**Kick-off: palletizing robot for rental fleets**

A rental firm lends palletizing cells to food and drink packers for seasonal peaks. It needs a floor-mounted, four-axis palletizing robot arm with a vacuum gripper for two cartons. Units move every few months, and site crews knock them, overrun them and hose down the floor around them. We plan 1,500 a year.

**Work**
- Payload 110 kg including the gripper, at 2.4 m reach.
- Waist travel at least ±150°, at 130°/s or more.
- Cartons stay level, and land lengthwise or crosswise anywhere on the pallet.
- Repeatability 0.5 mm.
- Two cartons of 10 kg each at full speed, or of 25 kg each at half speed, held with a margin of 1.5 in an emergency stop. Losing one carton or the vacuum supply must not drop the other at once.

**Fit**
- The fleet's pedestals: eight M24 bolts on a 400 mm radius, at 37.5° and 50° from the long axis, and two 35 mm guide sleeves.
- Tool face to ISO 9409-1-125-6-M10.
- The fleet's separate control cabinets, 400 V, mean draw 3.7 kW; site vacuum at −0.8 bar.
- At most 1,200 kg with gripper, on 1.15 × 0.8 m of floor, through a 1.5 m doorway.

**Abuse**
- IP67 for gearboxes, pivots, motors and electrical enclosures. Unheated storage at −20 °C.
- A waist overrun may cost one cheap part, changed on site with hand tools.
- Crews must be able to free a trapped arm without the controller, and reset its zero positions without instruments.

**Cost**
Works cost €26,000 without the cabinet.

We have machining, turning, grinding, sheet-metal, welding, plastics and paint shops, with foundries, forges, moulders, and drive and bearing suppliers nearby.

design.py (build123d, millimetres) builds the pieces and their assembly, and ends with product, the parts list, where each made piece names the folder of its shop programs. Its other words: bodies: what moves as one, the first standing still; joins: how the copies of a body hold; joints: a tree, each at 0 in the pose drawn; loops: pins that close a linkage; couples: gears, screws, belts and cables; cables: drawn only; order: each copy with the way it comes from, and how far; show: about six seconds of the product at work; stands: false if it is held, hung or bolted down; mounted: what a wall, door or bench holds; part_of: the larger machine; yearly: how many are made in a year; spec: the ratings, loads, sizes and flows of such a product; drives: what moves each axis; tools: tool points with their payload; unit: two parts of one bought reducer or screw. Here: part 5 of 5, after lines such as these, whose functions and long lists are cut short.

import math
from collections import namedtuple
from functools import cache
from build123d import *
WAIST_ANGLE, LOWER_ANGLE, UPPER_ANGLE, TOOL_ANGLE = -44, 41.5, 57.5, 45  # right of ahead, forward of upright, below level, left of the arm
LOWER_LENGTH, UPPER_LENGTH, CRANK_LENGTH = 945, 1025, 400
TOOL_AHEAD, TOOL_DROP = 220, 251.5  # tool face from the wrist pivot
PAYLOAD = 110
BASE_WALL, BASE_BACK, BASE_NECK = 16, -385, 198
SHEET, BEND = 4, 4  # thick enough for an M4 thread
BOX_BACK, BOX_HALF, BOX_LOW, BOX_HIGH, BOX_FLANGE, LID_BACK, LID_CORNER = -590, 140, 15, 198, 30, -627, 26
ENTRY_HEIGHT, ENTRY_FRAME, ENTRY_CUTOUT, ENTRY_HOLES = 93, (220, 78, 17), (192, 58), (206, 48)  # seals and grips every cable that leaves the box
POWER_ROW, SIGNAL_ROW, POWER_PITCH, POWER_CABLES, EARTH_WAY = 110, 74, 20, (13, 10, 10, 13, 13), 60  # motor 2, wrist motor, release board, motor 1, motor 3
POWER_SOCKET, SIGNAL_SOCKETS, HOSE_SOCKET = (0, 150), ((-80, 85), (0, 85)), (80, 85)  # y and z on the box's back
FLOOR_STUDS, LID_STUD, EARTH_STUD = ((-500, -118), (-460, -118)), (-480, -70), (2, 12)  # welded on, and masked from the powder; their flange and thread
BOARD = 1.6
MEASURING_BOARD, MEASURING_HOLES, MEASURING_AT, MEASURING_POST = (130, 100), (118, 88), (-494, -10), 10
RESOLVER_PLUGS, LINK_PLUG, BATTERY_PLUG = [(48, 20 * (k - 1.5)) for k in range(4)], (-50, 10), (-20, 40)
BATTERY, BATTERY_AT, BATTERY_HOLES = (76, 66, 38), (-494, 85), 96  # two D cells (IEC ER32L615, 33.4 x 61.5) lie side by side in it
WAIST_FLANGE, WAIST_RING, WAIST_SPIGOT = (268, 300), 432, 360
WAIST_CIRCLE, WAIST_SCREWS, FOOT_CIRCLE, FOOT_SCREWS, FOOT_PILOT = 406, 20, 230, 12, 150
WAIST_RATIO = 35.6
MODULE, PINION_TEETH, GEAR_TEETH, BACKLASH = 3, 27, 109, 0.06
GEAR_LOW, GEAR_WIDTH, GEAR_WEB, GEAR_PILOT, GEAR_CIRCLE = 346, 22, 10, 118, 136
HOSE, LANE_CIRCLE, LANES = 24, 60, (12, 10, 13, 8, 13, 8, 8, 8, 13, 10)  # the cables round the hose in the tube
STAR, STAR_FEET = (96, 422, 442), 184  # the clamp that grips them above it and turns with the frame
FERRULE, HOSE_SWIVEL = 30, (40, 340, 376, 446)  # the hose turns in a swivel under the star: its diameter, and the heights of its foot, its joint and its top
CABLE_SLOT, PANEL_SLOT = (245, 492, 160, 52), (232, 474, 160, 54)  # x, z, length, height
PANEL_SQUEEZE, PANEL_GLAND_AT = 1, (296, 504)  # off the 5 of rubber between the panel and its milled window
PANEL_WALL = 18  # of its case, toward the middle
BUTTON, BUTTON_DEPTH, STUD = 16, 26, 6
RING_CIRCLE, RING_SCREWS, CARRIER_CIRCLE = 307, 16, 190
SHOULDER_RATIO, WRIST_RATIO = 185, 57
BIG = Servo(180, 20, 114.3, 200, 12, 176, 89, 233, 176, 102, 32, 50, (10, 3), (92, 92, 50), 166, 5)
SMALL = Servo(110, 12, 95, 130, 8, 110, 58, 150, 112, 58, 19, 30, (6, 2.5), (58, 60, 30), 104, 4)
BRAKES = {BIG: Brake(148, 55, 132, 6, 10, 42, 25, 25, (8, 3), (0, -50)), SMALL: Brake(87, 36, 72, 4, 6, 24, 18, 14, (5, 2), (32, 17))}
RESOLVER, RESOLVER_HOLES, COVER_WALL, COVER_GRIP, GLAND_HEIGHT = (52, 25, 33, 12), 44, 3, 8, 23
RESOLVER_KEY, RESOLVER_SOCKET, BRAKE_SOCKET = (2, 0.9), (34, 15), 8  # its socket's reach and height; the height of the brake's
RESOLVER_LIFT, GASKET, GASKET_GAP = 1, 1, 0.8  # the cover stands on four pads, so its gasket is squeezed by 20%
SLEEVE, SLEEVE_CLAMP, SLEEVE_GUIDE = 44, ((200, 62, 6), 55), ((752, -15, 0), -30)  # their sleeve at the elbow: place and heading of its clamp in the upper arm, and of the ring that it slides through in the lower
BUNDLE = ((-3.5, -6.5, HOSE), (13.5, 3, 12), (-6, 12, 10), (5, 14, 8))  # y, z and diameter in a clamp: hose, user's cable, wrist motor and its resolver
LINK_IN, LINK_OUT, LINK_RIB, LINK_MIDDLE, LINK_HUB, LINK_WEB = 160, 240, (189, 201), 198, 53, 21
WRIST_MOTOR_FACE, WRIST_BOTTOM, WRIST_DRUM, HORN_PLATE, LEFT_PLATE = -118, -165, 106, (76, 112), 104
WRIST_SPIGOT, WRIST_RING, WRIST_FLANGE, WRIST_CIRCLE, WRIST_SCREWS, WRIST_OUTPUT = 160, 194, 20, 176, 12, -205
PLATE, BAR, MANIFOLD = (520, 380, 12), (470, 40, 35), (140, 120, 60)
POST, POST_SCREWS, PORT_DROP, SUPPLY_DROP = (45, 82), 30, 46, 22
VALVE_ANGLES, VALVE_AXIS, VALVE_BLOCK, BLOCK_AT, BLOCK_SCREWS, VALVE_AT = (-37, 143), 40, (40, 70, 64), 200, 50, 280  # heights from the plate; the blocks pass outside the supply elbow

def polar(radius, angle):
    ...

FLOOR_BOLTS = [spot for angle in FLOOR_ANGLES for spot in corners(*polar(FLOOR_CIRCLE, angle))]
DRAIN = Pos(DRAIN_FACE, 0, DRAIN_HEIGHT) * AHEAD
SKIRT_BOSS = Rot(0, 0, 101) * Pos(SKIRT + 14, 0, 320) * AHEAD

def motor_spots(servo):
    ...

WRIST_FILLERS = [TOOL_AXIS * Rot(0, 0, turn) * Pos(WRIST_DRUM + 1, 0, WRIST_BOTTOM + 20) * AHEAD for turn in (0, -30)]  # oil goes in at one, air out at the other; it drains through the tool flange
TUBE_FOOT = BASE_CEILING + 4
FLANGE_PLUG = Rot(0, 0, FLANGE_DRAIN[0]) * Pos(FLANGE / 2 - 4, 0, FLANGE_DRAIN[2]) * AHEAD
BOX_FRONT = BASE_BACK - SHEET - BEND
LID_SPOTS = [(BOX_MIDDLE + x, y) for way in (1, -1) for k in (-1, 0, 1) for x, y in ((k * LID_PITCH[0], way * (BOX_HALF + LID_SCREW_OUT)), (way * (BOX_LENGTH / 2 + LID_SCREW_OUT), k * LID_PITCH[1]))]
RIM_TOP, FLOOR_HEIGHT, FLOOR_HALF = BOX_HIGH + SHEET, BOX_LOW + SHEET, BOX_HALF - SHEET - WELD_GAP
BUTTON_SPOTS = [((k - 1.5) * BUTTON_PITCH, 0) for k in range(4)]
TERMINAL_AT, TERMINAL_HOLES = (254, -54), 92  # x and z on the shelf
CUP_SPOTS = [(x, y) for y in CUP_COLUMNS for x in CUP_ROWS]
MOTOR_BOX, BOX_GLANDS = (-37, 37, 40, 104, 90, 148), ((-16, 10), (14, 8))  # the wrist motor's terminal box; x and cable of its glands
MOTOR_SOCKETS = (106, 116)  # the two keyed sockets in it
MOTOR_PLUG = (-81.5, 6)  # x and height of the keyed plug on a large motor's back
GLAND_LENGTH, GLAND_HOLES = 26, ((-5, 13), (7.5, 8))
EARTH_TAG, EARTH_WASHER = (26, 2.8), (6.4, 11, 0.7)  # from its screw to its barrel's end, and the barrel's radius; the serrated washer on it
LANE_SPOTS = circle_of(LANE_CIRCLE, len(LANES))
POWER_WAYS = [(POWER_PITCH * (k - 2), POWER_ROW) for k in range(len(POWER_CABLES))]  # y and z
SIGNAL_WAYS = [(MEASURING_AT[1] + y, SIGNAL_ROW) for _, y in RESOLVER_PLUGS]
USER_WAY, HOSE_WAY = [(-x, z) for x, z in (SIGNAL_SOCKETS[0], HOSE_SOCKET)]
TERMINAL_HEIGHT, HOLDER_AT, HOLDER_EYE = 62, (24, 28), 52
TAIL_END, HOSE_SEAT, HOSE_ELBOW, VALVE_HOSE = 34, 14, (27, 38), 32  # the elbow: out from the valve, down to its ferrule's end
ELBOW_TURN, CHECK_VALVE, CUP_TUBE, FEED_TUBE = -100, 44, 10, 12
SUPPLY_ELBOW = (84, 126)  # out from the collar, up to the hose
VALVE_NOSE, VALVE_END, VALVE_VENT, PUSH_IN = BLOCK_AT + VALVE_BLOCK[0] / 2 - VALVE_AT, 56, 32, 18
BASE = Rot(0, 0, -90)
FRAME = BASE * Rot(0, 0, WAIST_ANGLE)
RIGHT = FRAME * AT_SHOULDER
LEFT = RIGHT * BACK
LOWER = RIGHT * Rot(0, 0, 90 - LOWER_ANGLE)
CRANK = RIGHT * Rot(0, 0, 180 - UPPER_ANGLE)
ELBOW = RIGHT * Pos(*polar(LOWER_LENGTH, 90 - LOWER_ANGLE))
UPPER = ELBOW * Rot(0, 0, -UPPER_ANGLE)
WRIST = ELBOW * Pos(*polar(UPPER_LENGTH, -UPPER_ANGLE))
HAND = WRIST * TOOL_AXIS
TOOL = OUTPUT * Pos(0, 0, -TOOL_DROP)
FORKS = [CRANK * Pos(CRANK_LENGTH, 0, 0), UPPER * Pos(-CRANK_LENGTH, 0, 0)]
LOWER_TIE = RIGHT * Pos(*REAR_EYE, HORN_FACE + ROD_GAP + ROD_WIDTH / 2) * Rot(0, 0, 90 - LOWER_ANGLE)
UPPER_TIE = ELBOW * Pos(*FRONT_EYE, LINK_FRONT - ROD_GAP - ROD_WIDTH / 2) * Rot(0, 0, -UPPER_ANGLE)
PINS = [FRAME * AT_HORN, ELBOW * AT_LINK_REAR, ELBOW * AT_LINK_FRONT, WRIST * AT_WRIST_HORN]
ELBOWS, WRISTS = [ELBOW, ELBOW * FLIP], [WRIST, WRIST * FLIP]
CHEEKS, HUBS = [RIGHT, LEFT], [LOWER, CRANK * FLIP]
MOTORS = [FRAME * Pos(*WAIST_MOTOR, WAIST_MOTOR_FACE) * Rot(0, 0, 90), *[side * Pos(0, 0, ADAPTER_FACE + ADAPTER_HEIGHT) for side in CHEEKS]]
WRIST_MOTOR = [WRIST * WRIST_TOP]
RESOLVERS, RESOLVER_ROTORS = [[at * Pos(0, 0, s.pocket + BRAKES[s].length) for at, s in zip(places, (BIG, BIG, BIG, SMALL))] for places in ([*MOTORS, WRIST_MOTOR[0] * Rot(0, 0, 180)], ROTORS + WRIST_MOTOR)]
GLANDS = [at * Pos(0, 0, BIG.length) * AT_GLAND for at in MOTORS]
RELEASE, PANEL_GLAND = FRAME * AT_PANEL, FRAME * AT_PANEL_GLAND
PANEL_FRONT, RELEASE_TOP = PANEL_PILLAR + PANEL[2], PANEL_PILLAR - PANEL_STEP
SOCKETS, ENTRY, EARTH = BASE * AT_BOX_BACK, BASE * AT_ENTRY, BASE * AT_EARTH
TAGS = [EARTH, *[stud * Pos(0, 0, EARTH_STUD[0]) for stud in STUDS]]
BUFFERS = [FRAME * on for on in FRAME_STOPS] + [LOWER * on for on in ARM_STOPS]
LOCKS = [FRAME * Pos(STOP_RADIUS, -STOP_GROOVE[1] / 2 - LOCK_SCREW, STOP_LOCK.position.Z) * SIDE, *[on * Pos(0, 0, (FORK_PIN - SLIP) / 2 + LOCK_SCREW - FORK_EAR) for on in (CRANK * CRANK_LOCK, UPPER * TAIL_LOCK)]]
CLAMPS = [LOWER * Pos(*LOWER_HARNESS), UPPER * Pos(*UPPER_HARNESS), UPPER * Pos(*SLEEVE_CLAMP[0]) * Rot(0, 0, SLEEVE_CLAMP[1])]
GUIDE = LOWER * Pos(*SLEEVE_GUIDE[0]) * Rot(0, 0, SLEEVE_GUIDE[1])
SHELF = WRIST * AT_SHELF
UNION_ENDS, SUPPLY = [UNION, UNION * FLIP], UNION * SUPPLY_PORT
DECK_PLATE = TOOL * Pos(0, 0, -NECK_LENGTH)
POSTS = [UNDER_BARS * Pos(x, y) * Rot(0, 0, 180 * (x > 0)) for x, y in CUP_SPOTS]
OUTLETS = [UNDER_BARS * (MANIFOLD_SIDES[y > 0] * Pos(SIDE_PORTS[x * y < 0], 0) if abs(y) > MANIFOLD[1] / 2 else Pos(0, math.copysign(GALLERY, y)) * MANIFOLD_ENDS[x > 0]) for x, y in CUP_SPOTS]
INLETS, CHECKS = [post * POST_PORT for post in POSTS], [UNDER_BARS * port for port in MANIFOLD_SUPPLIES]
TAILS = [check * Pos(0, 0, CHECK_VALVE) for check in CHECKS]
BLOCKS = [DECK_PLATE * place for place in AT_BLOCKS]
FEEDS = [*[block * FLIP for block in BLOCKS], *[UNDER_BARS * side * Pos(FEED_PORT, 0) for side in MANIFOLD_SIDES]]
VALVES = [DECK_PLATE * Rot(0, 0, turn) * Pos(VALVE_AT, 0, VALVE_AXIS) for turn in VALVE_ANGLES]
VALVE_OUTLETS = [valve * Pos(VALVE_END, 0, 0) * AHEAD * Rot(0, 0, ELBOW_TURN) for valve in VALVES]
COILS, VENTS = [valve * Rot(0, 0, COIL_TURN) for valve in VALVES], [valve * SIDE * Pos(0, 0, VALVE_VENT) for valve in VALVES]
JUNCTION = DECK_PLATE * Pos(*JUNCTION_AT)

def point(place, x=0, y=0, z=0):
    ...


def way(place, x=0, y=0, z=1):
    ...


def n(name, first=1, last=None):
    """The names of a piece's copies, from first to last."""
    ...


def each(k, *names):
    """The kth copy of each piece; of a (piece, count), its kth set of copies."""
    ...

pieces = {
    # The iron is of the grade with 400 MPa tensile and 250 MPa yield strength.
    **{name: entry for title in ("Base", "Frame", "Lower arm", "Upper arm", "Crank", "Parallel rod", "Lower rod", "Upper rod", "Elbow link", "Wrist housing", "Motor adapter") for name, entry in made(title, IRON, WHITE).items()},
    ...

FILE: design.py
MOTOR_STILL = ("Motor", "Motor O-ring", ("Motor screw", 4), "Brake", ("Brake screw", 3), "Resolver", ("Resolver screw", 2), "Motor gasket", "Motor cover", ("Motor cover screw", 4), "Cable gland")
MOTOR_TURNING = ("Motor rotor", "Brake disc", "Brake spacer", "Resolver rotor", "Resolver nut")
PIN_SET, EYE_SET = ("Rod pin", "Pin screw", "Rod bearing inner", ("Thrust washer", 2), "Rod cover", "Rod cover screw"), ("Rod bearing outer", "Rod circlip")
FORK_SET, HUB_SET = ("Fork pin", "Fork bearing inner", "Fork bush", "Fork screw"), ("Shoulder reducer carrier", ("Carrier screw", 9), "Hub O-ring", "Hub pilot O-ring")
VALVE_SET = ("Vacuum valve", "Valve coil", "Valve actuator")
GRIPPER = ("Gripper neck", ("Tool dowel", 4), ("Tool screw", 6), "Drop tube", "Gripper plate", ("Neck screw", 4), ("Gripper bar", 4), ("Cup post", 8), ("Post screw", 16), ("Cup fitting", 8), ("Suction cup", 8),
           "Manifold", ("Manifold screw", 4), ("Tube fitting", 16), ("Feed fitting", 4), ("Block screw", 4), "Junction block", ("Junction screw", 2),
           *[(name, 2) for name in ("Drop O-ring", "Check valve", "Hose tail", "Valve block", "Vacuum switch", "Hose elbow", "Vent filter", *VALVE_SET)])
UNION_SET = ("Neck collar", ("Collar seal", 2), ("Collar bush", 2), "Supply elbow", "Collar stay", ("Stay screw", 2))
bodies = {
    "base": ["Base-1"],
    "frame": [*each(1, "Frame", "Waist reducer case", ("Waist screw", WAIST_SCREWS), "Waist O-ring", "Tube seal", "Stop pin", "Lock screw", ("Buffer", 3), ("Oil plug", 3), ("Panel standoff", 2), "Release board", "Release panel",
                    "Panel seal", "Panel gland", "Blanking plug", "Cable star", ("Star screw", 2), "Hose swivel", ("Panel pillar", 2), ("Board nut", 2), ("Panel washer", 4),
                    ("Release button", 4), ("Button nut", 4), ("Panel screw", 4), ("Shoulder reducer case", 2), ("Adapter O-ring", 2), ("Motor adapter", 2), ("Ring screw", 2 * RING_SCREWS), *PIN_SET),
              *n("Oil coupling", 2, 3), *[copy for k in (1, 2, 3) for copy in each(k, *MOTOR_STILL)]],
    "centre gear": each(1, "Centre gear", "Waist reducer input", ("Gear screw", 6)),
    "waist rotor": each(1, *MOTOR_TURNING, "Waist pinion", "Pinion washer", "Pinion screw"),
    "lower arm rotor": each(2, *MOTOR_TURNING) + each(1, "Shoulder reducer input", "Input screw"),
    "crank rotor": each(3, *MOTOR_TURNING) + each(2, "Shoulder reducer input", "Input screw"),
    "lower arm": [*each(1, "Lower arm", *HUB_SET, "Crank bearing outer", ("Elbow seal", 2), ("Elbow bearing cup", 2), "Ear seal", "Elbow cap", "Harness clamp", "Clamp screw", "Sleeve guide", "Guide screw"), "Dowel-2", *n("Buffer", 4, 5)],
    "crank": [*each(1, "Crank", "Crank bearing inner", *FORK_SET), *each(2, *HUB_SET, "Lock screw"), "Dowel-3"],
    "parallel rod": each(1, "Parallel rod", ("Fork bearing outer", 2), ("Fork circlip", 2), ("Support ring", 2)),
    "upper arm": [*each(1, "Upper arm", "Elbow shaft", "Wrist shaft", "Elbow spacer", "Elbow shim", "Wrist spacer", "Pivot spacer", ("Pivot shim", 2), "Link spacer", ("Elbow bearing cone", 2), ("Elbow nut", 2), ("Pivot bearing cone", 4), ("Pivot nut", 3)),
                  *each(2, *FORK_SET), *n("Harness clamp", 2, 3), *n("Clamp screw", 2, 3), "Lock screw-3"],
    "elbow link": ["Elbow link-1", "Link seal-1", *n("Pivot bearing cup", 3, 4), "Pivot cap-3", *each(2, *PIN_SET), *each(3, *PIN_SET)],
    "lower rod": ["Lower rod-1", *each(1, *EYE_SET), *each(2, *EYE_SET)],
    "upper rod": ["Upper rod-1", *each(3, *EYE_SET), *each(4, *EYE_SET)],
    "wrist": [*each(1, "Wrist housing", ("Wrist seal", 2), ("Pivot bearing cup", 2), ("Pivot cap", 2), ("Wrist plug", 2), "Wrist reducer case", "Wrist O-ring", ("Wrist screw", WRIST_SCREWS), "Wrist motor", "Wrist motor O-ring",
                    ("Wrist motor screw", 4), "Wrist brake", ("Wrist brake screw", 3), "Wrist motor gasket", "Wrist motor cover", ("Wrist cover screw", 4), "Dress bracket", ("Bracket screw", 2), "Terminal box", ("Terminal screw", 2), "Loop holder"),
              *each(4, *PIN_SET, "Resolver", ("Resolver screw", 2)), *each(1, *UNION_SET)],
    "flange rotor": [*each(1, "Wrist motor rotor", "Wrist brake disc", "Wrist brake spacer", "Wrist reducer input", "Wrist input screw"), *each(4, "Resolver rotor", "Resolver nut")],
    "flange": [*each(1, "Wrist reducer carrier", "Tool flange", ("Flange screw", 6), *GRIPPER), "Wrist plug-3", "Drain O-ring-2"],
}

# Lip seals and m6 dowels bring their own interference, and are drawn at their nominal size
PRESSED = {
    "Base-1": ["Cable tube-1"], "Waist reducer carrier-1": ["Dowel-1"], "Frame-1": ["Tube seal-1", "Rod pin-1"], "Neck collar-1": each(1, ("Collar seal", 2), ("Collar bush", 2)),
    "Shoulder reducer carrier-1": ["Dowel-2"], "Shoulder reducer carrier-2": ["Dowel-3"], "Gripper neck-1": ["Tool dowel-1", *n("Tool dowel", 3, 4)], "Wrist reducer carrier-1": ["Tool dowel-2"],
    "Lower arm-1": each(1, ("Elbow seal", 2), ("Elbow bearing cup", 2), "Ear seal", "Elbow cap"), "Crank-1": ["Crank bearing inner-1", "Fork pin-1"],
    "Upper arm-1": ["Elbow shaft-1", "Wrist shaft-1", "Fork pin-2"], "Parallel rod-1": each(1, ("Fork bearing outer", 2), ("Support ring", 2)), "Lower rod-1": n("Rod bearing outer", 1, 2), "Upper rod-1": n("Rod bearing outer", 3, 4),
    "Elbow link-1": ["Link seal-1", *n("Pivot bearing cup", 3, 4), "Pivot cap-3", *n("Rod pin", 2, 3)], "Wrist housing-1": [*each(1, ("Wrist seal", 2), ("Pivot bearing cup", 2), ("Pivot cap", 2)), "Rod pin-4"],
}
WELDED = [["Box floor-1", "Connector box-1"], ["Box rim-1", "Connector box-1"], ["Box rim-1", "Box floor-1"],  # TIG, tight all round
          ["Earth stud-1", "Box floor-1"], ["Earth stud-2", "Box floor-1"], ["Earth stud-3", "Box lid-1"]]  # by the stud gun

# Beyond them the stop pin meets its lug at 169 degrees, and five buffers end the lower arm's two ways, the crank's rise, and the folding and opening of the arms.
# On its 200 lever a buffer bears 16 kN of weight (3.5 MPa) and 44 kN at the drive's peak.
ACROSS, UP = way(RIGHT, z=-1), [0, 0, 1]
WAIST_RANGE, LOWER_RANGE, UPPER_RANGE, TOOL_RANGE = (-165, 165), (-40, 85), (-20, 120), (-300, 300)


def hinge(name, on, moves, place, axis=ACROSS, limits=None, pose=0, **more):
    return {"name": name, "type": "hinge", "on": on, "moves": moves, "at": point(place), "axis": axis, **({"range": [v - pose for v in limits]} if limits else {}), **more}


joints = [
    hinge("waist", "base", "frame", BASE * Pos(0, 0, WAIST_FLANGE[0]), UP, WAIST_RANGE, WAIST_ANGLE),
    hinge("lower arm", "frame", "lower arm", RIGHT, ACROSS, LOWER_RANGE, LOWER_ANGLE, after={"crank": sum(LOWER_RANGE) / 2 - UPPER_ANGLE}),
    hinge("crank", "frame", "crank", RIGHT, ACROSS, UPPER_RANGE, UPPER_ANGLE, after={"lower arm": sum(UPPER_RANGE) / 2 - LOWER_ANGLE}),
    hinge("elbow", "lower arm", "upper arm", ELBOW),
    hinge("crank pin", "crank", "parallel rod", FORKS[0]),
    hinge("link pivot", "upper arm", "elbow link", ELBOW * Pos(0, 0, LINK_MIDDLE)),
    hinge("lower rod pin", "frame", "lower rod", LOWER_TIE),
    hinge("upper rod pin", "elbow link", "upper rod", UPPER_TIE),
    hinge("wrist pivot", "upper arm", "wrist", WRIST),
    hinge("flange", "wrist", "flange", HAND * Pos(0, 0, WRIST_BOTTOM), UP, TOOL_RANGE, TOOL_ANGLE),
    hinge("centre gear", "frame", "centre gear", BASE * Pos(0, 0, GEAR_LOW), UP),
    *[hinge(name, "frame", name, place * Pos(0, 0, BIG.plate), way(place)) for name, place in zip(("waist rotor", "lower arm rotor", "crank rotor"), MOTORS)],
    hinge("flange rotor", "wrist", "flange rotor", WRIST_MOTOR[0] * Pos(0, 0, SMALL.plate), UP),
]


def put(copies, place=Location(), travel=60, x=0, y=0, z=1):
    return {"put": [copies] if isinstance(copies, str) else copies, "from": way(place, x, y, z), "travel": travel}

def clamp_steps(clamp, screw, arm, *way_out):
    """In by the opening beside it, and screwed fast from outside."""
    return [{"put": [clamp], "path": [way(arm, *move) for move in way_out]}, put(screw, arm, 45)]


def earth_steps(k, travel=20):
    """A ring tag on bare metal, locked by a serrated washer."""
    return [put(copy, TAGS[k - 1], travel) for copy in (f"Earth tag-{k}", f"Earth washer-{k}", "Earth screw-1" if k == 1 else f"Earth nut-{k - 1}")]


def valve_steps(k):
    """Block and valve are screwed together on the bench, and tubes alone lead to them."""
    return [group(f"valve {k}", first(f"Valve block-{k}"), put(n("Feed fitting", k), travel=15, z=-1), put(each(k, *VALVE_SET), VALVES[k - 1], 20, 1, 0, 0), put(n("Hose elbow", k), VALVE_OUTLETS[k - 1], 20),
                  put(n("Vent filter", k), VENTS[k - 1], 15), put(n("Vacuum switch", k), travel=15)), put(f"@valve {k}", travel=30), put(each(k, ("Block screw", 2)), travel=85)]


def first(*copies):
    return {"put": list(copies)}


def group(name, *steps):
    return {"group": name, "steps": list(steps)}


def motor_steps(k, place, gear_steps):
    """A motor is dressed on the bench, set on its seat, and then closed."""
    small = k == 4
    own = (lambda name, count=1: n("Wrist " + name[0].lower() + name[1:], 1, count)) if small else (lambda name, count=1: each(k, (name, count)))
    return [group(f"motor {k}", first(*own("Motor"), *own("Motor rotor")), put(own("Brake") + own("Brake disc"), place, 90), put(own("Brake screw", 3), place, 70),
                  put(own("Brake spacer"), place, 60), put(each(k, "Resolver", "Resolver rotor"), place, 30), put(each(k, "Resolver nut", ("Resolver screw", 2)), place, 30), put(own("Motor O-ring"), place, 60, z=-1), *gear_steps),
            put(f"@motor {k}", place, 120), *[{"put": [copy], "path": [way(place, z=38), way(place, math.copysign(28, x), 0, 0), way(place, z=260)]} for copy, (x, _) in zip(own("Motor screw", 4), motor_spots(BIG))],
            put(own("Motor gasket"), place, 40), put(own("Motor cover"), place, 40),
            put(n("Wrist cover screw", 1, 4) if small else own("Motor cover screw", 4), place, 60), *([] if small else [put(own("Cable gland"), GLANDS[k - 1], 12)])]


def shoulder_steps(k):
    side = CHEEKS[k - 1]
    gear = [put(n("Shoulder reducer input", k), side, 50, z=-1), put(n("Input screw", k), side, 75, z=-1)]
    return [group(f"reducer {k}", first(*each(k, "Shoulder reducer case", "Shoulder reducer carrier")), put(n("Dowel", k + 1), side, 20, z=-1), put(n("Adapter O-ring", k), side, 20),
                  put(each(k, "Hub O-ring", "Hub pilot O-ring"), side, 20, z=-1)),
            put(f"@reducer {k}", side, 160), put(each(k, ("Carrier screw", 9)), side, 135), put(n("Motor adapter", k), side, 30), put(each(k, ("Ring screw", RING_SCREWS)), side, 75),
            put(each(k + 1, "Oil coupling", "Oil plug"), side, 20), *motor_steps(k + 1, side, gear)]


def eye_steps(k):
    return [put(each(k, "Rod bearing inner", "Rod bearing outer"), PINS[k - 1], 40), put(n("Rod circlip", k), PINS[k - 1], 15)]


def pin_steps(k):
    return [put(n("Rod pin", k), PINS[k - 1], 35), put(n("Pin screw", k), PINS[k - 1], 45, z=-1), put(n("Thrust washer", 2 * k - 1), PINS[k - 1], 40)]


def cover_steps(k):
    return [put(n("Thrust washer", 2 * k), PINS[k - 1], 20), put(n("Rod cover", k), PINS[k - 1], 20), put(n("Rod cover screw", k), PINS[k - 1], 40)]


order = [
    first("Base-1"), put("Cable tube-1", travel=440, z=-1), put("Tube bush-1", travel=210, z=-1), put("Oil coupling-1", BASE * DRAIN, 20),
    put("Drain O-ring-1", travel=10), *earth_steps(1, 170),
    group("turntable", first("Frame-1"),
          group("waist gear", first(*each(1, "Waist reducer case", "Waist reducer carrier", "Waist reducer input")), put("Dowel-1", travel=20, z=-1), put("Centre gear-1", travel=20), put(n("Gear screw", 1, 6), travel=30),
                put("Waist O-ring-1", travel=70), put(["Foot O-ring-1", "Foot pilot O-ring-1"], travel=15, z=-1)),
          put("@waist gear", travel=160, z=-1), put(n("Waist screw", 1, WAIST_SCREWS), z=-1), put("Stop pin-1", travel=95, z=-1), put("Lock screw-1", LOCKS[0], 35), put("Oil plug-1", travel=20),
          put("Blanking plug-1", FRAME * SKIRT_BOSS, 15), put("Panel gland-1", PANEL_GLAND, 15), *[put(n("Buffer", k), BUFFERS[k - 1], 25) for k in (1, 2, 3)], *pin_steps(1)),
    put("@turntable", travel=220), put(n("Foot screw", 1, FOOT_SCREWS), travel=70, z=-1),
    *[{"put": n("Floor bolt", k), "path": [[0, 0, 70], way(BASE, *spot, 0)]} for k, spot in enumerate(FLOOR_BOLTS, 1)],
    put("Tube seal-1", travel=25), group("star", first("Hose swivel-1", "Swivel spindle-1"), put("Cable star-1", travel=55)), put("@star", travel=90), put(n("Star screw", 1, 2), travel=50),
    # The release panel is built and soldered on the bench, plugged to the service loop outside its case, and then pushed in; two screws free it again
    put(n("Panel pillar", 1, 2), RELEASE, 110),
    group("panel", first("Release panel-1"), put("Panel seal-1", RELEASE, 10), put(n("Release button", 1, 4), RELEASE, 30), put(n("Button nut", 1, 4), RELEASE, 25, z=-1),
          put(n("Panel standoff", 1, 2), RELEASE, 20, z=-1), put(n("Panel washer", 3, 4), RELEASE, 10), put(n("Panel screw", 3, 4), RELEASE, 15), put("Release board-1", RELEASE, 15, z=-1), put(n("Board nut", 1, 2), RELEASE, 10, z=-1)),
    put("@panel", RELEASE, 80), put(n("Panel washer", 1, 2), RELEASE, 15), put(n("Panel screw", 1, 2), RELEASE, 25),
    *motor_steps(1, MOTORS[0], [put("Waist pinion-1", travel=50, z=-1), put("Pinion washer-1", travel=20, z=-1), put("Pinion screw-1", travel=45, z=-1)]),
    group("arm and crank", first("Lower arm-1"), *clamp_steps("Harness clamp-1", "Clamp screw-1", LOWER, (0, 0, -67), (-105, 0, 0), (0, -140, 0)),
          *clamp_steps("Sleeve guide-1", "Guide screw-1", LOWER, (0, 0, -20), (-260, -38, 0), (0, 0, -210)), *[put(n("Buffer", k), BUFFERS[k - 1], 25) for k in (4, 5)],
          group("crank", first("Crank-1"), put(each(1, "Crank bearing inner", "Crank bearing outer"), RIGHT, 30)), put("@crank", LEFT, 220)),
    put("@arm and crank", FRAME, 380, x=0.08), *shoulder_steps(1), *shoulder_steps(2),
    group("upper arm", first("Upper arm-1"), *clamp_steps("Harness clamp-2", "Clamp screw-2", UPPER, (0, 0, -10), (90, -7.5, 0), (0, 0, -140)),
          *clamp_steps("Harness clamp-3", "Clamp screw-3", UPPER, (0, 0, -22), (-45, 0, 0), (0, -130, 0))),
    put("@upper arm", LOWER, 160, 1, 0, 0), put("Elbow shaft-1", ELBOW, 320),
    *[put(n("Elbow seal", k), side, 140) for k, side in enumerate(ELBOWS, 1)], put("Elbow spacer-1", LEFT, 70), put("Elbow shim-1", LEFT, 50),
    *[step for k, side in enumerate(ELBOWS, 1) for step in (put(each(k, "Elbow bearing cup", "Elbow bearing cone"), side, 125), put(n("Elbow nut", k), side, 100))],
    put("Elbow cap-1", ELBOWS[1], 15), put("Pivot spacer-1", ELBOW, 90), put("Ear seal-1", ELBOW, 90),
    group("parallel rod", first("Parallel rod-1"), *[step for k in (1, 2) for step in (put(each(k, "Fork bearing inner", "Fork bearing outer"), RIGHT, 55), put(n("Fork circlip", k), RIGHT, 25), put(n("Support ring", k), LEFT, 25))]),
    put("@parallel rod", CRANK, 130, 1, 0, 0), put(n("Fork pin", 1, 2), LEFT, 140), put(n("Fork bush", 1, 2), RIGHT, 65), put(n("Fork screw", 1, 2), RIGHT, 40),
    put("Lock screw-2", LOCKS[1], 35), put("Lock screw-3", LOCKS[2], 35),
    group("wrist", first("Wrist housing-1"), *pin_steps(4), *[put(n("Wrist plug", k), WRIST * on, 20) for k, on in enumerate(WRIST_FILLERS, 1)],
          group("wrist gear", first("Wrist reducer case-1", "Wrist reducer carrier-1"), put("Tool dowel-2", travel=20, z=-1), put("Wrist O-ring-1", travel=15)), put("@wrist gear", travel=25, z=-1), put(n("Wrist screw", 1, WRIST_SCREWS), travel=40, z=-1),
          group("tool flange", first("Tool flange-1"), put("Drain O-ring-2", travel=20), put("Wrist plug-3", TOOL * FLANGE_PLUG, 20)),
          put("@tool flange", travel=20, z=-1), put(n("Flange screw", 1, 6), travel=65, z=-1),
          *motor_steps(4, WRIST_MOTOR[0], [put("Wrist reducer input-1", travel=30, z=-1), put("Wrist input screw-1", travel=55, z=-1)]),
          put("Dress bracket-1", LEFT, 20), put(n("Bracket screw", 1, 2), LEFT, 20), put("Terminal box-1", travel=20), put(n("Terminal screw", 1, 2), travel=15), put("Loop holder-1", travel=20)),
    put("@wrist", UPPER, 130, 1, 0, 0), put("Wrist shaft-1", LEFT, 230),
    *[put(n("Wrist seal", k), side) for k, side in enumerate(WRISTS, 1)], put("Wrist spacer-1", RIGHT, 65), put("Pivot shim-1", RIGHT, 45),
    *[step for k, side in enumerate(WRISTS, 1) for step in (put(each(k, "Pivot bearing cup", "Pivot bearing cone"), side, 45), put(n("Pivot nut", k), side, 25), put(n("Pivot cap", k), side, 15))],
    group("levelling", first("Elbow link-1"), put(each(3, "Pivot bearing cup", "Pivot bearing cone"), LEFT, 35), put("Link seal-1", LEFT, 15), *pin_steps(2), *pin_steps(3),
          group("upper rod", first("Upper rod-1"), *eye_steps(3), *eye_steps(4)), put("@upper rod", PINS[2], 40), *cover_steps(3)),
    put("@levelling", RIGHT, 130), put("Link spacer-1", RIGHT, 60), put("Pivot shim-2", RIGHT, 50), put(each(4, "Pivot bearing cup", "Pivot bearing cone"), RIGHT, 45), put("Pivot nut-3", RIGHT, 25), put("Pivot cap-3", RIGHT, 15), *cover_steps(4),
    group("lower rod", first("Lower rod-1"), *eye_steps(1), *eye_steps(2)), put("@lower rod", RIGHT, 40), *cover_steps(1), *cover_steps(2),
    group("box", group("weldment", first("Connector box-1"), put("Box floor-1", BASE, 200, 1, 0, 0), put("Box rim-1", travel=10), put(n("Earth stud", 1, 2), travel=20)), first("@weldment"),
          *earth_steps(2), *earth_steps(3), put(each(1, "Power gasket", ("Signal gasket", 2), "Bulkhead seal"), SOCKETS, 10),
          put(each(1, "Power socket", ("Signal socket", 2), "Hose bulkhead"), SOCKETS, 45), put(n("Socket screw", 1, 12), SOCKETS, 15), put("Bulkhead nut-1", SOCKETS, 45, z=-1),
          put("Entry frame-1", ENTRY, 20), put(n("Entry screw", 1, 4), ENTRY, 25),
          put([*n("Board standoff", 1, 4), "Battery-1"], travel=15), put("Measuring board-1", travel=15), put(n("Board screw", 1, 4) + n("Battery screw", 1, 2), travel=15)),
    put("@box", SOCKETS, 30), put(n("Box screw", 1, 4), SOCKETS, 20), put("Box gasket-1", travel=20),
    group("lid", first("Box lid-1"), put("Earth stud-3", travel=20, z=-1), *earth_steps(4)), put("@lid", travel=30), put(n("Lid screw", 1, len(LID_SPOTS)), travel=15),
    group("neck", first("Gripper neck-1"), put("Tool dowel-1", travel=20), put(n("Tool dowel", 3, 4), travel=20, z=-1)), put("@neck", travel=20, z=-1), put(n("Tool screw", 1, 6), travel=35, z=-1),
    group("union", first("Neck collar-1"), *[step for k, end in enumerate(UNION_ENDS, 1) for step in (put(n("Collar seal", k), end, 25), put(n("Collar bush", k), end, 15))], put("Supply elbow-1", SUPPLY, 20)),
    put("@union", travel=90, z=-1), put("Collar stay-1", RIGHT, 20), put(n("Stay screw", 1, 2), RIGHT, 20),
    group("gripper", first("Gripper plate-1"), put(n("Gripper bar", 1, 4), travel=20, z=-1),
          *[step for k in range(1, 9) for step in (group(f"post {k}", first(f"Cup post-{k}"), put(n("Tube fitting", k), INLETS[k - 1], 15), put(each(k, "Cup fitting", "Suction cup"), travel=15, z=-1)),
                                                   put(f"@post {k}", travel=20, z=-1), put(each(k, ("Post screw", 2)), travel=65))],
          put("Junction block-1", travel=20), put(n("Junction screw", 1, 2), travel=100), *valve_steps(1), *valve_steps(2)),
    put("@gripper", travel=260, z=-1), put(n("Neck screw", 1, 4), travel=140, z=-1),
    group("drop", first("Drop tube-1"), put("Drop O-ring-1", travel=10, z=-1), put("Drop O-ring-2", travel=10)),
    group("manifold", first("Manifold-1"), put("@drop", travel=20), *[step for k, port in enumerate(CHECKS, 1) for step in (put(n("Check valve", k), port, 20), put(n("Hose tail", k), port, 20))],
          *[put(n("Tube fitting", k), port, 15) for k, port in enumerate(OUTLETS, 9)], *[put(n("Feed fitting", k), FEEDS[k - 1], 15) for k in (3, 4)]),
    put("@manifold", travel=170, z=-1), put(n("Manifold screw", 1, 4), travel=75, z=-1),
]

# Supply, from the cabinet through the three sockets:
#   400 V, three phases from each of four drives: 15 A rated and 38 A peak to each 5 kW motor on 4 x 2.5 mm2, 3.5 A and 10 A to the wrist motor on 4 x 1.5 mm2.
#     Two more pairs in each motor cable carry its brake (24 V, 1.7 A; wrist 0.8 A) and its thermistor. Each cable's earth core bonds its motor's case to the socket's earth pin.
#     Leads bond that to a bare pad on the base and to a stud in the box, and the box to its lid.
#   24 V, 6 A from the cabinet's brake contactor to the release board, which passes it to each brake through a diode. A 50 V clamp there lets the springs close in about 50 ms.
#   24 V, 6 A, unswitched and fused on its own, to the four release buttons. It is live after a stop; with the cabinet dead, the battery pack that travels with the robot feeds the same two pairs of the power socket's pins.
#     A timer on the release board opens the two shoulder brakes for one short pulse at each press.
#   24 V, 0.3 A and the serial link to the measuring board, which excites and reads the four resolvers 8,000 times a second. The 7.2 V battery excites them in pulses, and so keeps their turn counts.
#   24 V, 2 A and four signals in the user's cable, through the terminal box and the junction block to two valves (0.75 A each) and two vacuum switches.
# The cabinet's stop buttons make the drives brake and the brakes close; then two contactors in series take the power from the drives (stop category 1).
# Vacuum comes through the bulkhead, the swivel on axis 1, the hose and the rotary union on axis 4 to the manifold. There it parts, and each half has its own non-return valve,
# its own 3/2 valve and its own switch. The valve joins four cups to the vacuum, or vents them through its filter; it is bistable, so without power a loaded half stays loaded and an empty one shut.
# If the supply fails or one carton is lost, the non-return valve keeps the other half's vacuum while the robot stops.
# The hose stands still through the flange's whole range. The loose electric loop of this gripper allows a half turn, from -90 to 90 degrees, to which the cell's program keeps
def run(body, place, *spots):
    return [(body, (place * Pos(*spot)).position) for spot in spots]


def cable(d, finish, *runs):
    """A cable led round the corners of its runs, in arcs as wide as these allow. Over the corners that no body owns it hangs free."""
    owners, spots = zip(*[stop for stops in runs for stop in stops])
    legs = [b - a for a, b in zip(spots, spots[1:])]
    ways = [leg.normalized() for leg in legs]
    turns = [0, *[math.tan(math.radians(a.get_angle(b)) / 2) for a, b in zip(ways, ways[1:])], 0]
    radii = [leg.length / max(a + b, 1e-6) for leg, a, b in zip(legs, turns, turns[1:])]
    through = [(owners[0], spots[0], ways[0])]
    for k in range(1, len(legs)):
        reach = min(radii[k - 1], radii[k]) * turns[k]
        through += [(owners[k], spots[k] - ways[k - 1] * reach, ways[k - 1]), (owners[k], spots[k] + ways[k] * reach, ways[k])]
    through.append((owners[-1], spots[-1], ways[-1]))
    through = [stop for stop in through if stop[0]]
    kept = [stop for stop, following in zip(through[1:], through[2:]) if min((stop[1] - other[1]).length for other in (following, through[0])) > 4]
    return {"d": d, "finish": finish, "through": [[body, [round(v, 1) for v in spot], [round(v, 4) for v in heading]] for body, spot, heading in [through[0], *kept, through[-1]]]}


# Each cable lies in a twist loop under the base: round one side of the tube, and back to it from the front. 1,100 or more are free between the entry frame and the cable star,
# so the waist's 165 degrees twist it by 150 degrees a metre at most. The hose is not twisted: it ends in the swivel.
LOOP_LEVELS, LOOP = (80, 127, 113, 64, 97, 62, 74, 86, 104, 122), (-250, -150, 200, 148)  # the height of each lane's loop; where they turn aside, run ahead and turn in, and their half width


def up_the_waist(lane, y, high):
    """From the entry frame round its loop, up the cable tube and through the cable star."""
    spot, z, side = LANE_SPOTS[lane], LOOP_LEVELS[lane], 1 if 2 * lane < len(LANES) else -1
    aside, ahead, back, half = LOOP
    approach = Vector(*spot) + Vector(*polar(105, 0.6 * math.degrees(math.atan2(side * abs(spot[1]), spot[0]))))
    return (run("base", BASE, (aside, y, z), (ahead, side * half, z), (back, side * half, z), (back, side * 25, z), (approach.X, approach.Y, z), (*spot, z), (*spot, TUBE_FOOT + 20))
            + run("frame", FRAME, (*spot, STAR[1] - 24), (*spot, STAR[2]), (*spot, high)))


def out_of_the_box(y, z):
    return run("base", BASE, (BOX_FRONT - SHEET, y, z), (BOX_FRONT + ENTRY_FRAME[2], y, z), (BASE_BACK + 40, y, z))


SOCKET_BACK = BOX_BACK + 14 - GASKET_GAP


def from_socket(k, lane, high):
    y, z = POWER_WAYS[k]
    return run("base", BASE, (SOCKET_BACK, y, POWER_SOCKET[1]), (-530, y, POWER_SOCKET[1]), (-440, y, z)) + out_of_the_box(y, z) + up_the_waist(lane, y, high)


BOARD_TOP = FLOOR_HEIGHT + MEASURING_POST + BOARD
RELEASE_PLUG, BUTTON_LEADS = (0, 0), 4.6


def board_plug(spot, height):
    return run("base", BASE * Pos(*MEASURING_AT, BOARD_TOP), (*spot, 2), (*spot, height))


def from_board(k, lane, high):
    return board_plug(RESOLVER_PLUGS[k], SIGNAL_ROW - BOARD_TOP) + out_of_the_box(*SIGNAL_WAYS[k]) + up_the_waist(lane, SIGNAL_WAYS[k][0], high)


def into_gland(k, hole, out):
    """The motor cable's sheath ends inside the gland; the resolver's cable runs on to its socket. Cover and gland stay on the harness."""
    x = GLAND_HOLES[hole][0]
    return run("frame", GLANDS[k], (x, 0, GLAND_LENGTH + out), (x, 0, GLAND_LENGTH), *([(x, 0, -22), (x - 4, -10, -42), (x - 4, -10, RESOLVER_SOCKET[0] + 2 - BIG.cover[0])] if hole else [(x, 0, -6)]))


def motor_cores(motor):
    """From the sheath's end: three phases and earth to the motor's plug, and a pair to its brake."""
    x, y, z = GLAND_HOLES[0][0], 8 - BIG.cover[0], BIG.length + GLAND_HEIGHT
    plug, top, socket = MOTOR_PLUG[0], BIG.length + MOTOR_PLUG[1], BRAKES[BIG].socket[1]
    lanes = [(x - 3, z - 3, -60, -6), (x - 3, z + 3, -60, -2), (x + 3, z - 3, -54, 2), (x + 3, z + 3, -54, 6)]
    return [*[cable(3.2, colour, run("frame", motor, (u, y, w), (u, turn, w), (plug, pin, w), (plug, pin, top))) for (u, w, turn, pin), colour in zip(lanes, CORE_COLOURS)],
            *[cable(1.6, colour, run("frame", motor, (u, y, z), (u + 2, socket, z), (u + 2, socket, BIG.pocket + BRAKES[BIG].length + BRAKE_SOCKET))) for u, colour in zip((x - 1, x + 1), PAIR_COLOURS)]]


# The harness passes near the shoulder's axis, so its length there hardly changes. Three clamps grip each of its lines. It crosses the elbow in a corrugated sleeve that is fast in the upper arm
# and slides through the guide in the lower, clear of the windows' edges. Its span is 135 to 415, and 270 as drawn: the coil behind the guide has 220 to give, where the open arms take 145.
# Loops behind the wrist motor give what the wrist's pivot takes.
COIL = [(215, -52, 40), (260, 40, -70), (405, -110, -90), (412, -94, 145)]
SLEEVE_WAY = (run("lower arm", LOWER, (555, -14, 30)) + run("lower arm", GUIDE, (-54, 0, 0), (-4, 0, 0), (10, 0, 0))
              + run(None, GUIDE, (100, 0, 0)) + run(None, CLAMPS[2], (-80, 0, 0)) + run("upper arm", CLAMPS[2], (-16, 0, 0), (-10, 0, 0)))
HARNESS_WAY = (run("lower arm", LOWER, (-130, -24, 0), (20, -48, 20)) + run("lower arm", CLAMPS[0], (-50, 0, 0), (12, 0, 0)) + run("lower arm", LOWER, *COIL) + SLEEVE_WAY
               + run("upper arm", CLAMPS[2], (10, 0, 0), (72, 0, 0)) + run("upper arm", CLAMPS[1], (-70, 0, 0), (-12, 0, 0), (10, 0, 0), (36, 0, 0)))


def up_the_arms(y, z, _):
    """A line that keeps its place in the bundle, y and z from the middle."""
    spots = [spot for _, spot in HARNESS_WAY]
    ways = [(b - a).normalized() for a, b in zip(spots, spots[1:])]
    stops = []
    for (body, spot), come, go in zip(HARNESS_WAY, [ways[0], *ways], [*ways, ways[-1]]):
        along = (come + go).normalized()
        side = Vector(way(LOWER)).cross(along).normalized()
        aside, bend, c = side * y + along.cross(side) * z, go - come, along.dot(come)
        stops.append((body, spot + aside + bend * aside.dot(bend) / (4 * c * (1 + c))))  # mitred at each corner
    return stops


def out_of_the_tip(z):
    return run("upper arm", UPPER, (630, 40 + z, 22 + z / 2), (740, 24, z), (890, 10, z), (945, 75, z))


def into_wrist_motor(hole, *spots):
    x = TOOL_AHEAD + BOX_GLANDS[hole][0]
    return run("wrist", WRIST, *spots, (x, -88, -82), *[(x, WRIST_MOTOR_FACE + height, -82) for height in (MOTOR_BOX[4] - 18, MOTOR_SOCKETS[0])])


def between_unions(a, b, out):
    spots = [(0, 0, PUSH_IN + z) for z in (-6, 0, out)]
    return run("flange", a, *spots) + run("flange", b, *reversed(spots))


RUBBER, CLEAR_HOSE, PINK_HOSE = "black rubber", "#cfcfcf plastic", "#c9a3a3 plastic"
CORE_COLOURS, PAIR_COLOURS = ("brown plastic", "black plastic", "grey plastic", "#9bb52a plastic"), ("red plastic", "blue plastic")
SLEEVE_FINISH, EARTH_CORE, TAG_END = "#96969a plastic", CORE_COLOURS[3], (EARTH_TAG[0], 0, 3)
cables = [
    cable(13, RUBBER, from_socket(3, 2, 505), run("frame", FRAME, (44, 150, 525)), into_gland(0, 0, 44)),
    cable(8, RUBBER, from_board(3, 3, 495), run("frame", FRAME, (40, 172, 505)), into_gland(0, 1, 36)),
    cable(13, RUBBER, from_socket(0, 8, 485), run("frame", FRAME, (225, -60, 485), (245, -260, 485)), into_gland(1, 0, 150)),
    cable(8, RUBBER, from_board(0, 7, 470), run("frame", FRAME, (20, -70, 470), (250, -76, 470), (270, -260, 485)), into_gland(1, 1, 160)),
    cable(13, RUBBER, from_socket(4, 4, 484), run("frame", FRAME, (-24, 70, 484), (18, 130, 482), (18, 340, 480)), into_gland(2, 0, 170)),
    cable(8, RUBBER, from_board(2, 5, 468), run("frame", FRAME, (-46, 46, 468), (4, 84, 466), (6, 350, 466)), into_gland(2, 1, 182)),
    *[core for motor in MOTORS for core in motor_cores(motor)],
    cable(10, RUBBER, from_socket(2, 1, PANEL_GLAND_AT[1]), run("frame", PANEL_GLAND, (0, 0, 110), (0, 0, GLAND_LENGTH), (0, 0, -PANEL_WALL)),  # a service loop lets the panel come 150 out of its case
          run("frame", FRAME, (PANEL_GLAND_AT[0], 226, 512), (120, 226, 522), (120, 164, 510), (PANEL_SLOT[0], 164, 496)), run("frame", RELEASE, (*RELEASE_PLUG, RELEASE_TOP - BOARD - 2))),
    *[cable(1.6, "red plastic", run("frame", RELEASE, (x + side * BUTTON_LEADS / 2, y, RELEASE_TOP), (x + side * BUTTON_LEADS / 2, y, PANEL_FRONT - BUTTON_DEPTH))) for x, y in BUTTON_SPOTS for side in (1, -1)],
    cable(10, RUBBER, from_socket(1, 9, 530), up_the_arms(*BUNDLE[2]), out_of_the_tip(-16), into_wrist_motor(0, (100, 120, -16), (135, 30, 44), (122, -64, 40), (130, -63, -60))),
    cable(8, "#b8b8b8 plastic", from_board(1, 6, 520), up_the_arms(*BUNDLE[3]), out_of_the_tip(0), into_wrist_motor(1, (100, 136, 0), (150, 30, 60), (146, -78, 56), (156, -78, -50))),
    cable(4, "#b8b8b8 plastic", run("wrist", WRIST_MOTOR[0], *[(BOX_GLANDS[1][0], y, z) for y, z in ((82, MOTOR_SOCKETS[1]), (82, 132), (47, 132), (47, 163))]),
          run("wrist", RESOLVERS[3], (-4, -RESOLVER_SOCKET[0], RESOLVER_SOCKET[1]))),
    cable(3, "red plastic", run("wrist", WRIST_MOTOR[0], (-16, 76, MOTOR_SOCKETS[1]), (-16, 76, 136), (9, 76, 136), (9, 47, 136), (9, 47, 171), *[(*BRAKES[SMALL].socket, z) for z in (171, SMALL.pocket + BRAKES[SMALL].length + BRAKE_SOCKET)])),
    cable(12, RUBBER, run("base", BASE, (SOCKET_BACK, *USER_WAY)), out_of_the_box(*USER_WAY), up_the_waist(0, USER_WAY[0], 500), run("frame", FRAME, (110, 40, 604)), up_the_arms(*BUNDLE[1]), out_of_the_tip(16),
          run("wrist", WRIST, (90, 130, 20), (100, -30, 10), (110, -30, -70), (130, 110, TERMINAL_AT[1]), (TERMINAL_AT[0] - 38, 110, TERMINAL_AT[1]))),
    cable(HOSE, CLEAR_HOSE, run("base", BASE, (BOX_BACK + 22, *HOSE_WAY)), out_of_the_box(*HOSE_WAY)[:2], run("base", BASE, (-320, *HOSE_WAY), (-215, -50, 24), (0, 0, 24), (0, 0, 100), (0, 0, HOSE_SWIVEL[1] + 18))),
    cable(HOSE, CLEAR_HOSE, run("frame", FRAME, (0, 0, HOSE_SWIVEL[3] - 18), (0, 0, HOSE_SWIVEL[3]), (0, 0, 520)), up_the_arms(*BUNDLE[0]), run("upper arm", UPPER, (735, 55, 0), (815, 165, 0)),
          run(None, WRIST, (0, 190, -140)), run("wrist", WRIST, (0, -85, -150)), run("wrist", SUPPLY, *[(0, SUPPLY_ELBOW[1] + up, SUPPLY_ELBOW[0]) for up in (70, 0, -18)])),
    cable(SLEEVE, SLEEVE_FINISH, SLEEVE_WAY),
    cable(8, RUBBER, board_plug(LINK_PLUG, SIGNAL_SOCKETS[1][1] - BOARD_TOP), run("base", BASE, (SOCKET_BACK, 0, SIGNAL_SOCKETS[1][1]))),
    *[cable(1.6, colour, board_plug((x, BATTERY_PLUG[1]), 20), run("base", BASE, (MEASURING_AT[0] + x, BATTERY_AT[1] - BATTERY[1] / 2, BOARD_TOP + 20)))
      for x, colour in zip((BATTERY_PLUG[0] - 1.25, BATTERY_PLUG[0] + 1.25), PAIR_COLOURS)],
    cable(14, RUBBER, run("wrist", SHELF, (38, HOLDER_AT[1], 26), (106, HOLDER_AT[1], 26), (106, HOLDER_AT[1], TERMINAL_HEIGHT + HOLDER_EYE), (-100, HOLDER_AT[1], TERMINAL_HEIGHT + HOLDER_EYE)),
          run("wrist", WRIST, (150, 10, -145), (190, -135, -165), (330, -200, -160)), run("flange", HAND, (235, 120, -150), (255, 80, -50), (195, -30, -70)), run("flange", JUNCTION, (0, 24, 170), (0, 24, 92))),
    cable(6, RUBBER, run("flange", JUNCTION, (0, -42, 50), (0, -42, 150)), run("flange", COILS[0], (-46, 0, 115), (-46, 0, 92))),
    cable(4, RUBBER, run("flange", JUNCTION, (-10, -20, 50), (-10, -20, 135)), run("flange", BLOCKS[0], (0, 0, 135), (0, 0, VALVE_BLOCK[2] + 46))),
    # the far valve's two cables lie on the plate, under the sweep of the supply elbow
    cable(6, RUBBER, run("flange", JUNCTION, (-24, 30, 12), (-44, 30, 12)), run("flange", DECK_PLATE, (150, -10, 4), (50, -112, 4), (-120, -80, 4), (-150, 10, 4), (-225, 40, 4), (-235, 70, 165)), run("flange", COILS[1], (-60, 0, 125), (-60, 0, 92))),
    cable(4, RUBBER, run("flange", JUNCTION, (-24, 42, 12), (-44, 42, 12)), run("flange", DECK_PLATE, (144, 2, 3), (46, -102, 3), (-112, -72, 3), (-144, 20, 3), (-160, 80, 3), (-190, 72, 40), (-185, 80, 140)), run("flange", BLOCKS[1], (0, 0, 140), (0, 0, VALVE_BLOCK[2] + 46))),
    *[cable(VALVE_HOSE, PINK_HOSE, run("flange", outlet, *[(0, -down, HOSE_ELBOW[0]) for down in (HOSE_ELBOW[1] - 18, HOSE_ELBOW[1], 130)]),
            run("flange", tail, (-40, 0, 270), (0, 0, 80), (0, 0, TAIL_END), (0, 0, HOSE_SEAT + 2))) for outlet, tail in zip(VALVE_OUTLETS, TAILS)],
    *[cable(FEED_TUBE, RUBBER, run("flange", FEEDS[k], *[(0, 0, z) for z in (PUSH_IN - 6, PUSH_IN, PLATE[2] + BAR[2] + PORT_DROP)]), run("flange", FEEDS[k + 2], *[(0, 0, z) for z in (60, PUSH_IN, PUSH_IN - 6)])) for k in (0, 1)],

    cable(4, EARTH_CORE, run("base", EARTH, TAG_END, (EARTH_TAG[0] + 20, 0, 3)), run("base", BASE, (BASE_BACK + 40, EARTH_WAY, POWER_ROW), (-440, EARTH_WAY, POWER_ROW)),
          run("base", SOCKETS, (-49, POWER_SOCKET[1], -60), (-49, POWER_SOCKET[1], GASKET_GAP - 14))),
    cable(4, EARTH_CORE, run("base", BASE, (SOCKET_BACK, -49, POWER_SOCKET[1]), (-556, -49, POWER_SOCKET[1]), (-556, FLOOR_STUDS[0][1], POWER_SOCKET[1])), run("base", TAGS[1], (56, 0, 3), TAG_END)),
    cable(4, EARTH_CORE, run("base", TAGS[2], TAG_END, (48, 0, 3)), run("base", BASE, (-412, FLOOR_STUDS[1][1], 130), (-540, FLOOR_STUDS[1][1], 130)), run("base", TAGS[3], (60, 0, 3), TAG_END)),
    *[cable(CUP_TUBE, CLEAR_HOSE, between_unions(outlet, inlet, 16 if abs(y) < MANIFOLD[1] / 2 else 34)) for outlet, inlet, (_, y) in zip(OUTLETS, INLETS, CUP_SPOTS)],
]

product = {
    "name": "Four-axis palletizing robot, 110 kg, 2.4 m, with vacuum gripper",
    "yearly": 1500,
    "pieces": pieces,
    "bodies": bodies,
    "joins": [[copy, host, "press"] for host, copies in PRESSED.items() for copy in copies] + [[*pair, "weld"] for pair in WELDED] + [["Hose swivel-1", "Cable star-1", "clamp"], ["Tube bush-1", "Cable tube-1", "snap"]],
    "joints": joints,
    "loops": [{"between": ["parallel rod", "upper arm"], "at": point(FORKS[1]), "axis": ACROSS},
              {"between": ["lower rod", "elbow link"], "at": point(LOWER_TIE, LOWER_LENGTH), "axis": ACROSS},
              {"between": ["upper rod", "wrist"], "at": point(UPPER_TIE, UPPER_LENGTH), "axis": ACROSS}],
    "couples": [{"follows": "centre gear", "drive": "waist", "ratio": -WAIST_RATIO, "between": ["Waist reducer input-1", "Waist reducer carrier-1"], "unit": True},
                {"follows": "waist rotor", "drive": "centre gear", "ratio": -GEAR_TEETH / PINION_TEETH, "between": ["Waist pinion-1", "Centre gear-1"]},
                {"follows": "lower arm rotor", "drive": "lower arm", "ratio": -SHOULDER_RATIO, "between": ["Shoulder reducer input-1", "Shoulder reducer carrier-1"], "unit": True},
                {"follows": "crank rotor", "drive": "crank", "ratio": SHOULDER_RATIO, "between": ["Shoulder reducer input-2", "Shoulder reducer carrier-2"], "unit": True},
                {"follows": "flange rotor", "drive": "flange", "ratio": WRIST_RATIO, "between": ["Wrist reducer input-1", "Wrist reducer carrier-1"], "unit": True}],
    # Motor torque times ratio, at 80% efficiency; the motors turn 3,390 to 3,800 rpm at these speeds.
    # Within the controller's limits, weight and payload ask 3,100 N m of the lower arm and 2,000 of the crank. Their brakes hold 8,500.
    "drives": [{"joint": "waist", "by": ["Motor-1", "Motor rotor-1"], "rated": 2700, "peak": 6700, "speed": 145, "brake": True},
               {"joint": "lower arm", "by": ["Motor-2", "Motor rotor-2"], "rated": 3500, "peak": 8800, "speed": 110, "brake": True},
               {"joint": "crank", "by": ["Motor-3", "Motor rotor-3"], "rated": 3500, "peak": 8800, "speed": 120, "brake": True},
               {"joint": "flange", "by": ["Wrist motor-1", "Wrist motor rotor-1"], "rated": 218, "peak": 660, "speed": 400, "brake": True}],
    # The payload includes the gripper. It lifts once both switches read -0.6 bar: four cups then hold a carton with 1,800 N. A stop by the waist's brake at full reach gives 11.9 m/s2.
    # A carton of 25 kg at half speed then asks 840 N against sliding (friction 0.5; margin 2.1), and 470 N of one row's 900 against tipping (margin 1.9). One of 10 kg at full speed has margins of 3.7 and 3.3.
    "tools": [{"on": "Tool flange-1", "at": point(TOOL), "payload_kg": PAYLOAD}],
    "cables": cables,
    "order": order,
    "show": [{"move": {"lower arm": -25, "crank": -45}, "seconds": 1},
             {"move": {"waist": 170, "flange": -90}, "seconds": 1.5},
             {"move": {"lower arm": 20, "crank": -22}, "seconds": 1},
             {"move": {"lower arm": -15, "crank": -50}, "seconds": 0.8},
             {"move": {"waist": 0, "flange": 0}, "seconds": 1.5},
             {"move": {"lower arm": 0, "crank": 0}, "seconds": 0.8}],
    "stands": False,
    "part_of": "palletizing cell",
    "mounted": ["Base-1", *n("Floor bolt", 1, 8)],
    "spec": {"grams": 925000 + 33000,  # the robot, and an estimate for the gripper
             "volts": 400, "watts": 3670, "ip": 67,  # gearboxes, pivots, motors, the connector box and the release panel's case are sealed
             "flows": [{"of": "air", "bar": 0.8, "in": start, "out": end, "bore": bore} for start, end, bore in (  # from a cup to the supply; hoses join these stretches
                 (point(POSTS[0], z=-POST[1] - 12), point(INLETS[0], z=PUSH_IN - 8), 5),
                 (point(OUTLETS[0], z=PUSH_IN - 8), point(FEEDS[2], z=PUSH_IN - 8), 6),
                 (point(FEEDS[0], z=PUSH_IN - 8), point(VALVE_OUTLETS[0], 0, -12, HOSE_ELBOW[0]), 8),
                 (point(TAILS[0], z=HOSE_SEAT - 6), point(SUPPLY, 0, SUPPLY_ELBOW[1] - 26, SUPPLY_ELBOW[0]), 11),
                 (point(BASE, z=HOSE_SWIVEL[3] - 26), point(BASE, z=HOSE_SWIVEL[1] + 26), 14))]},
}
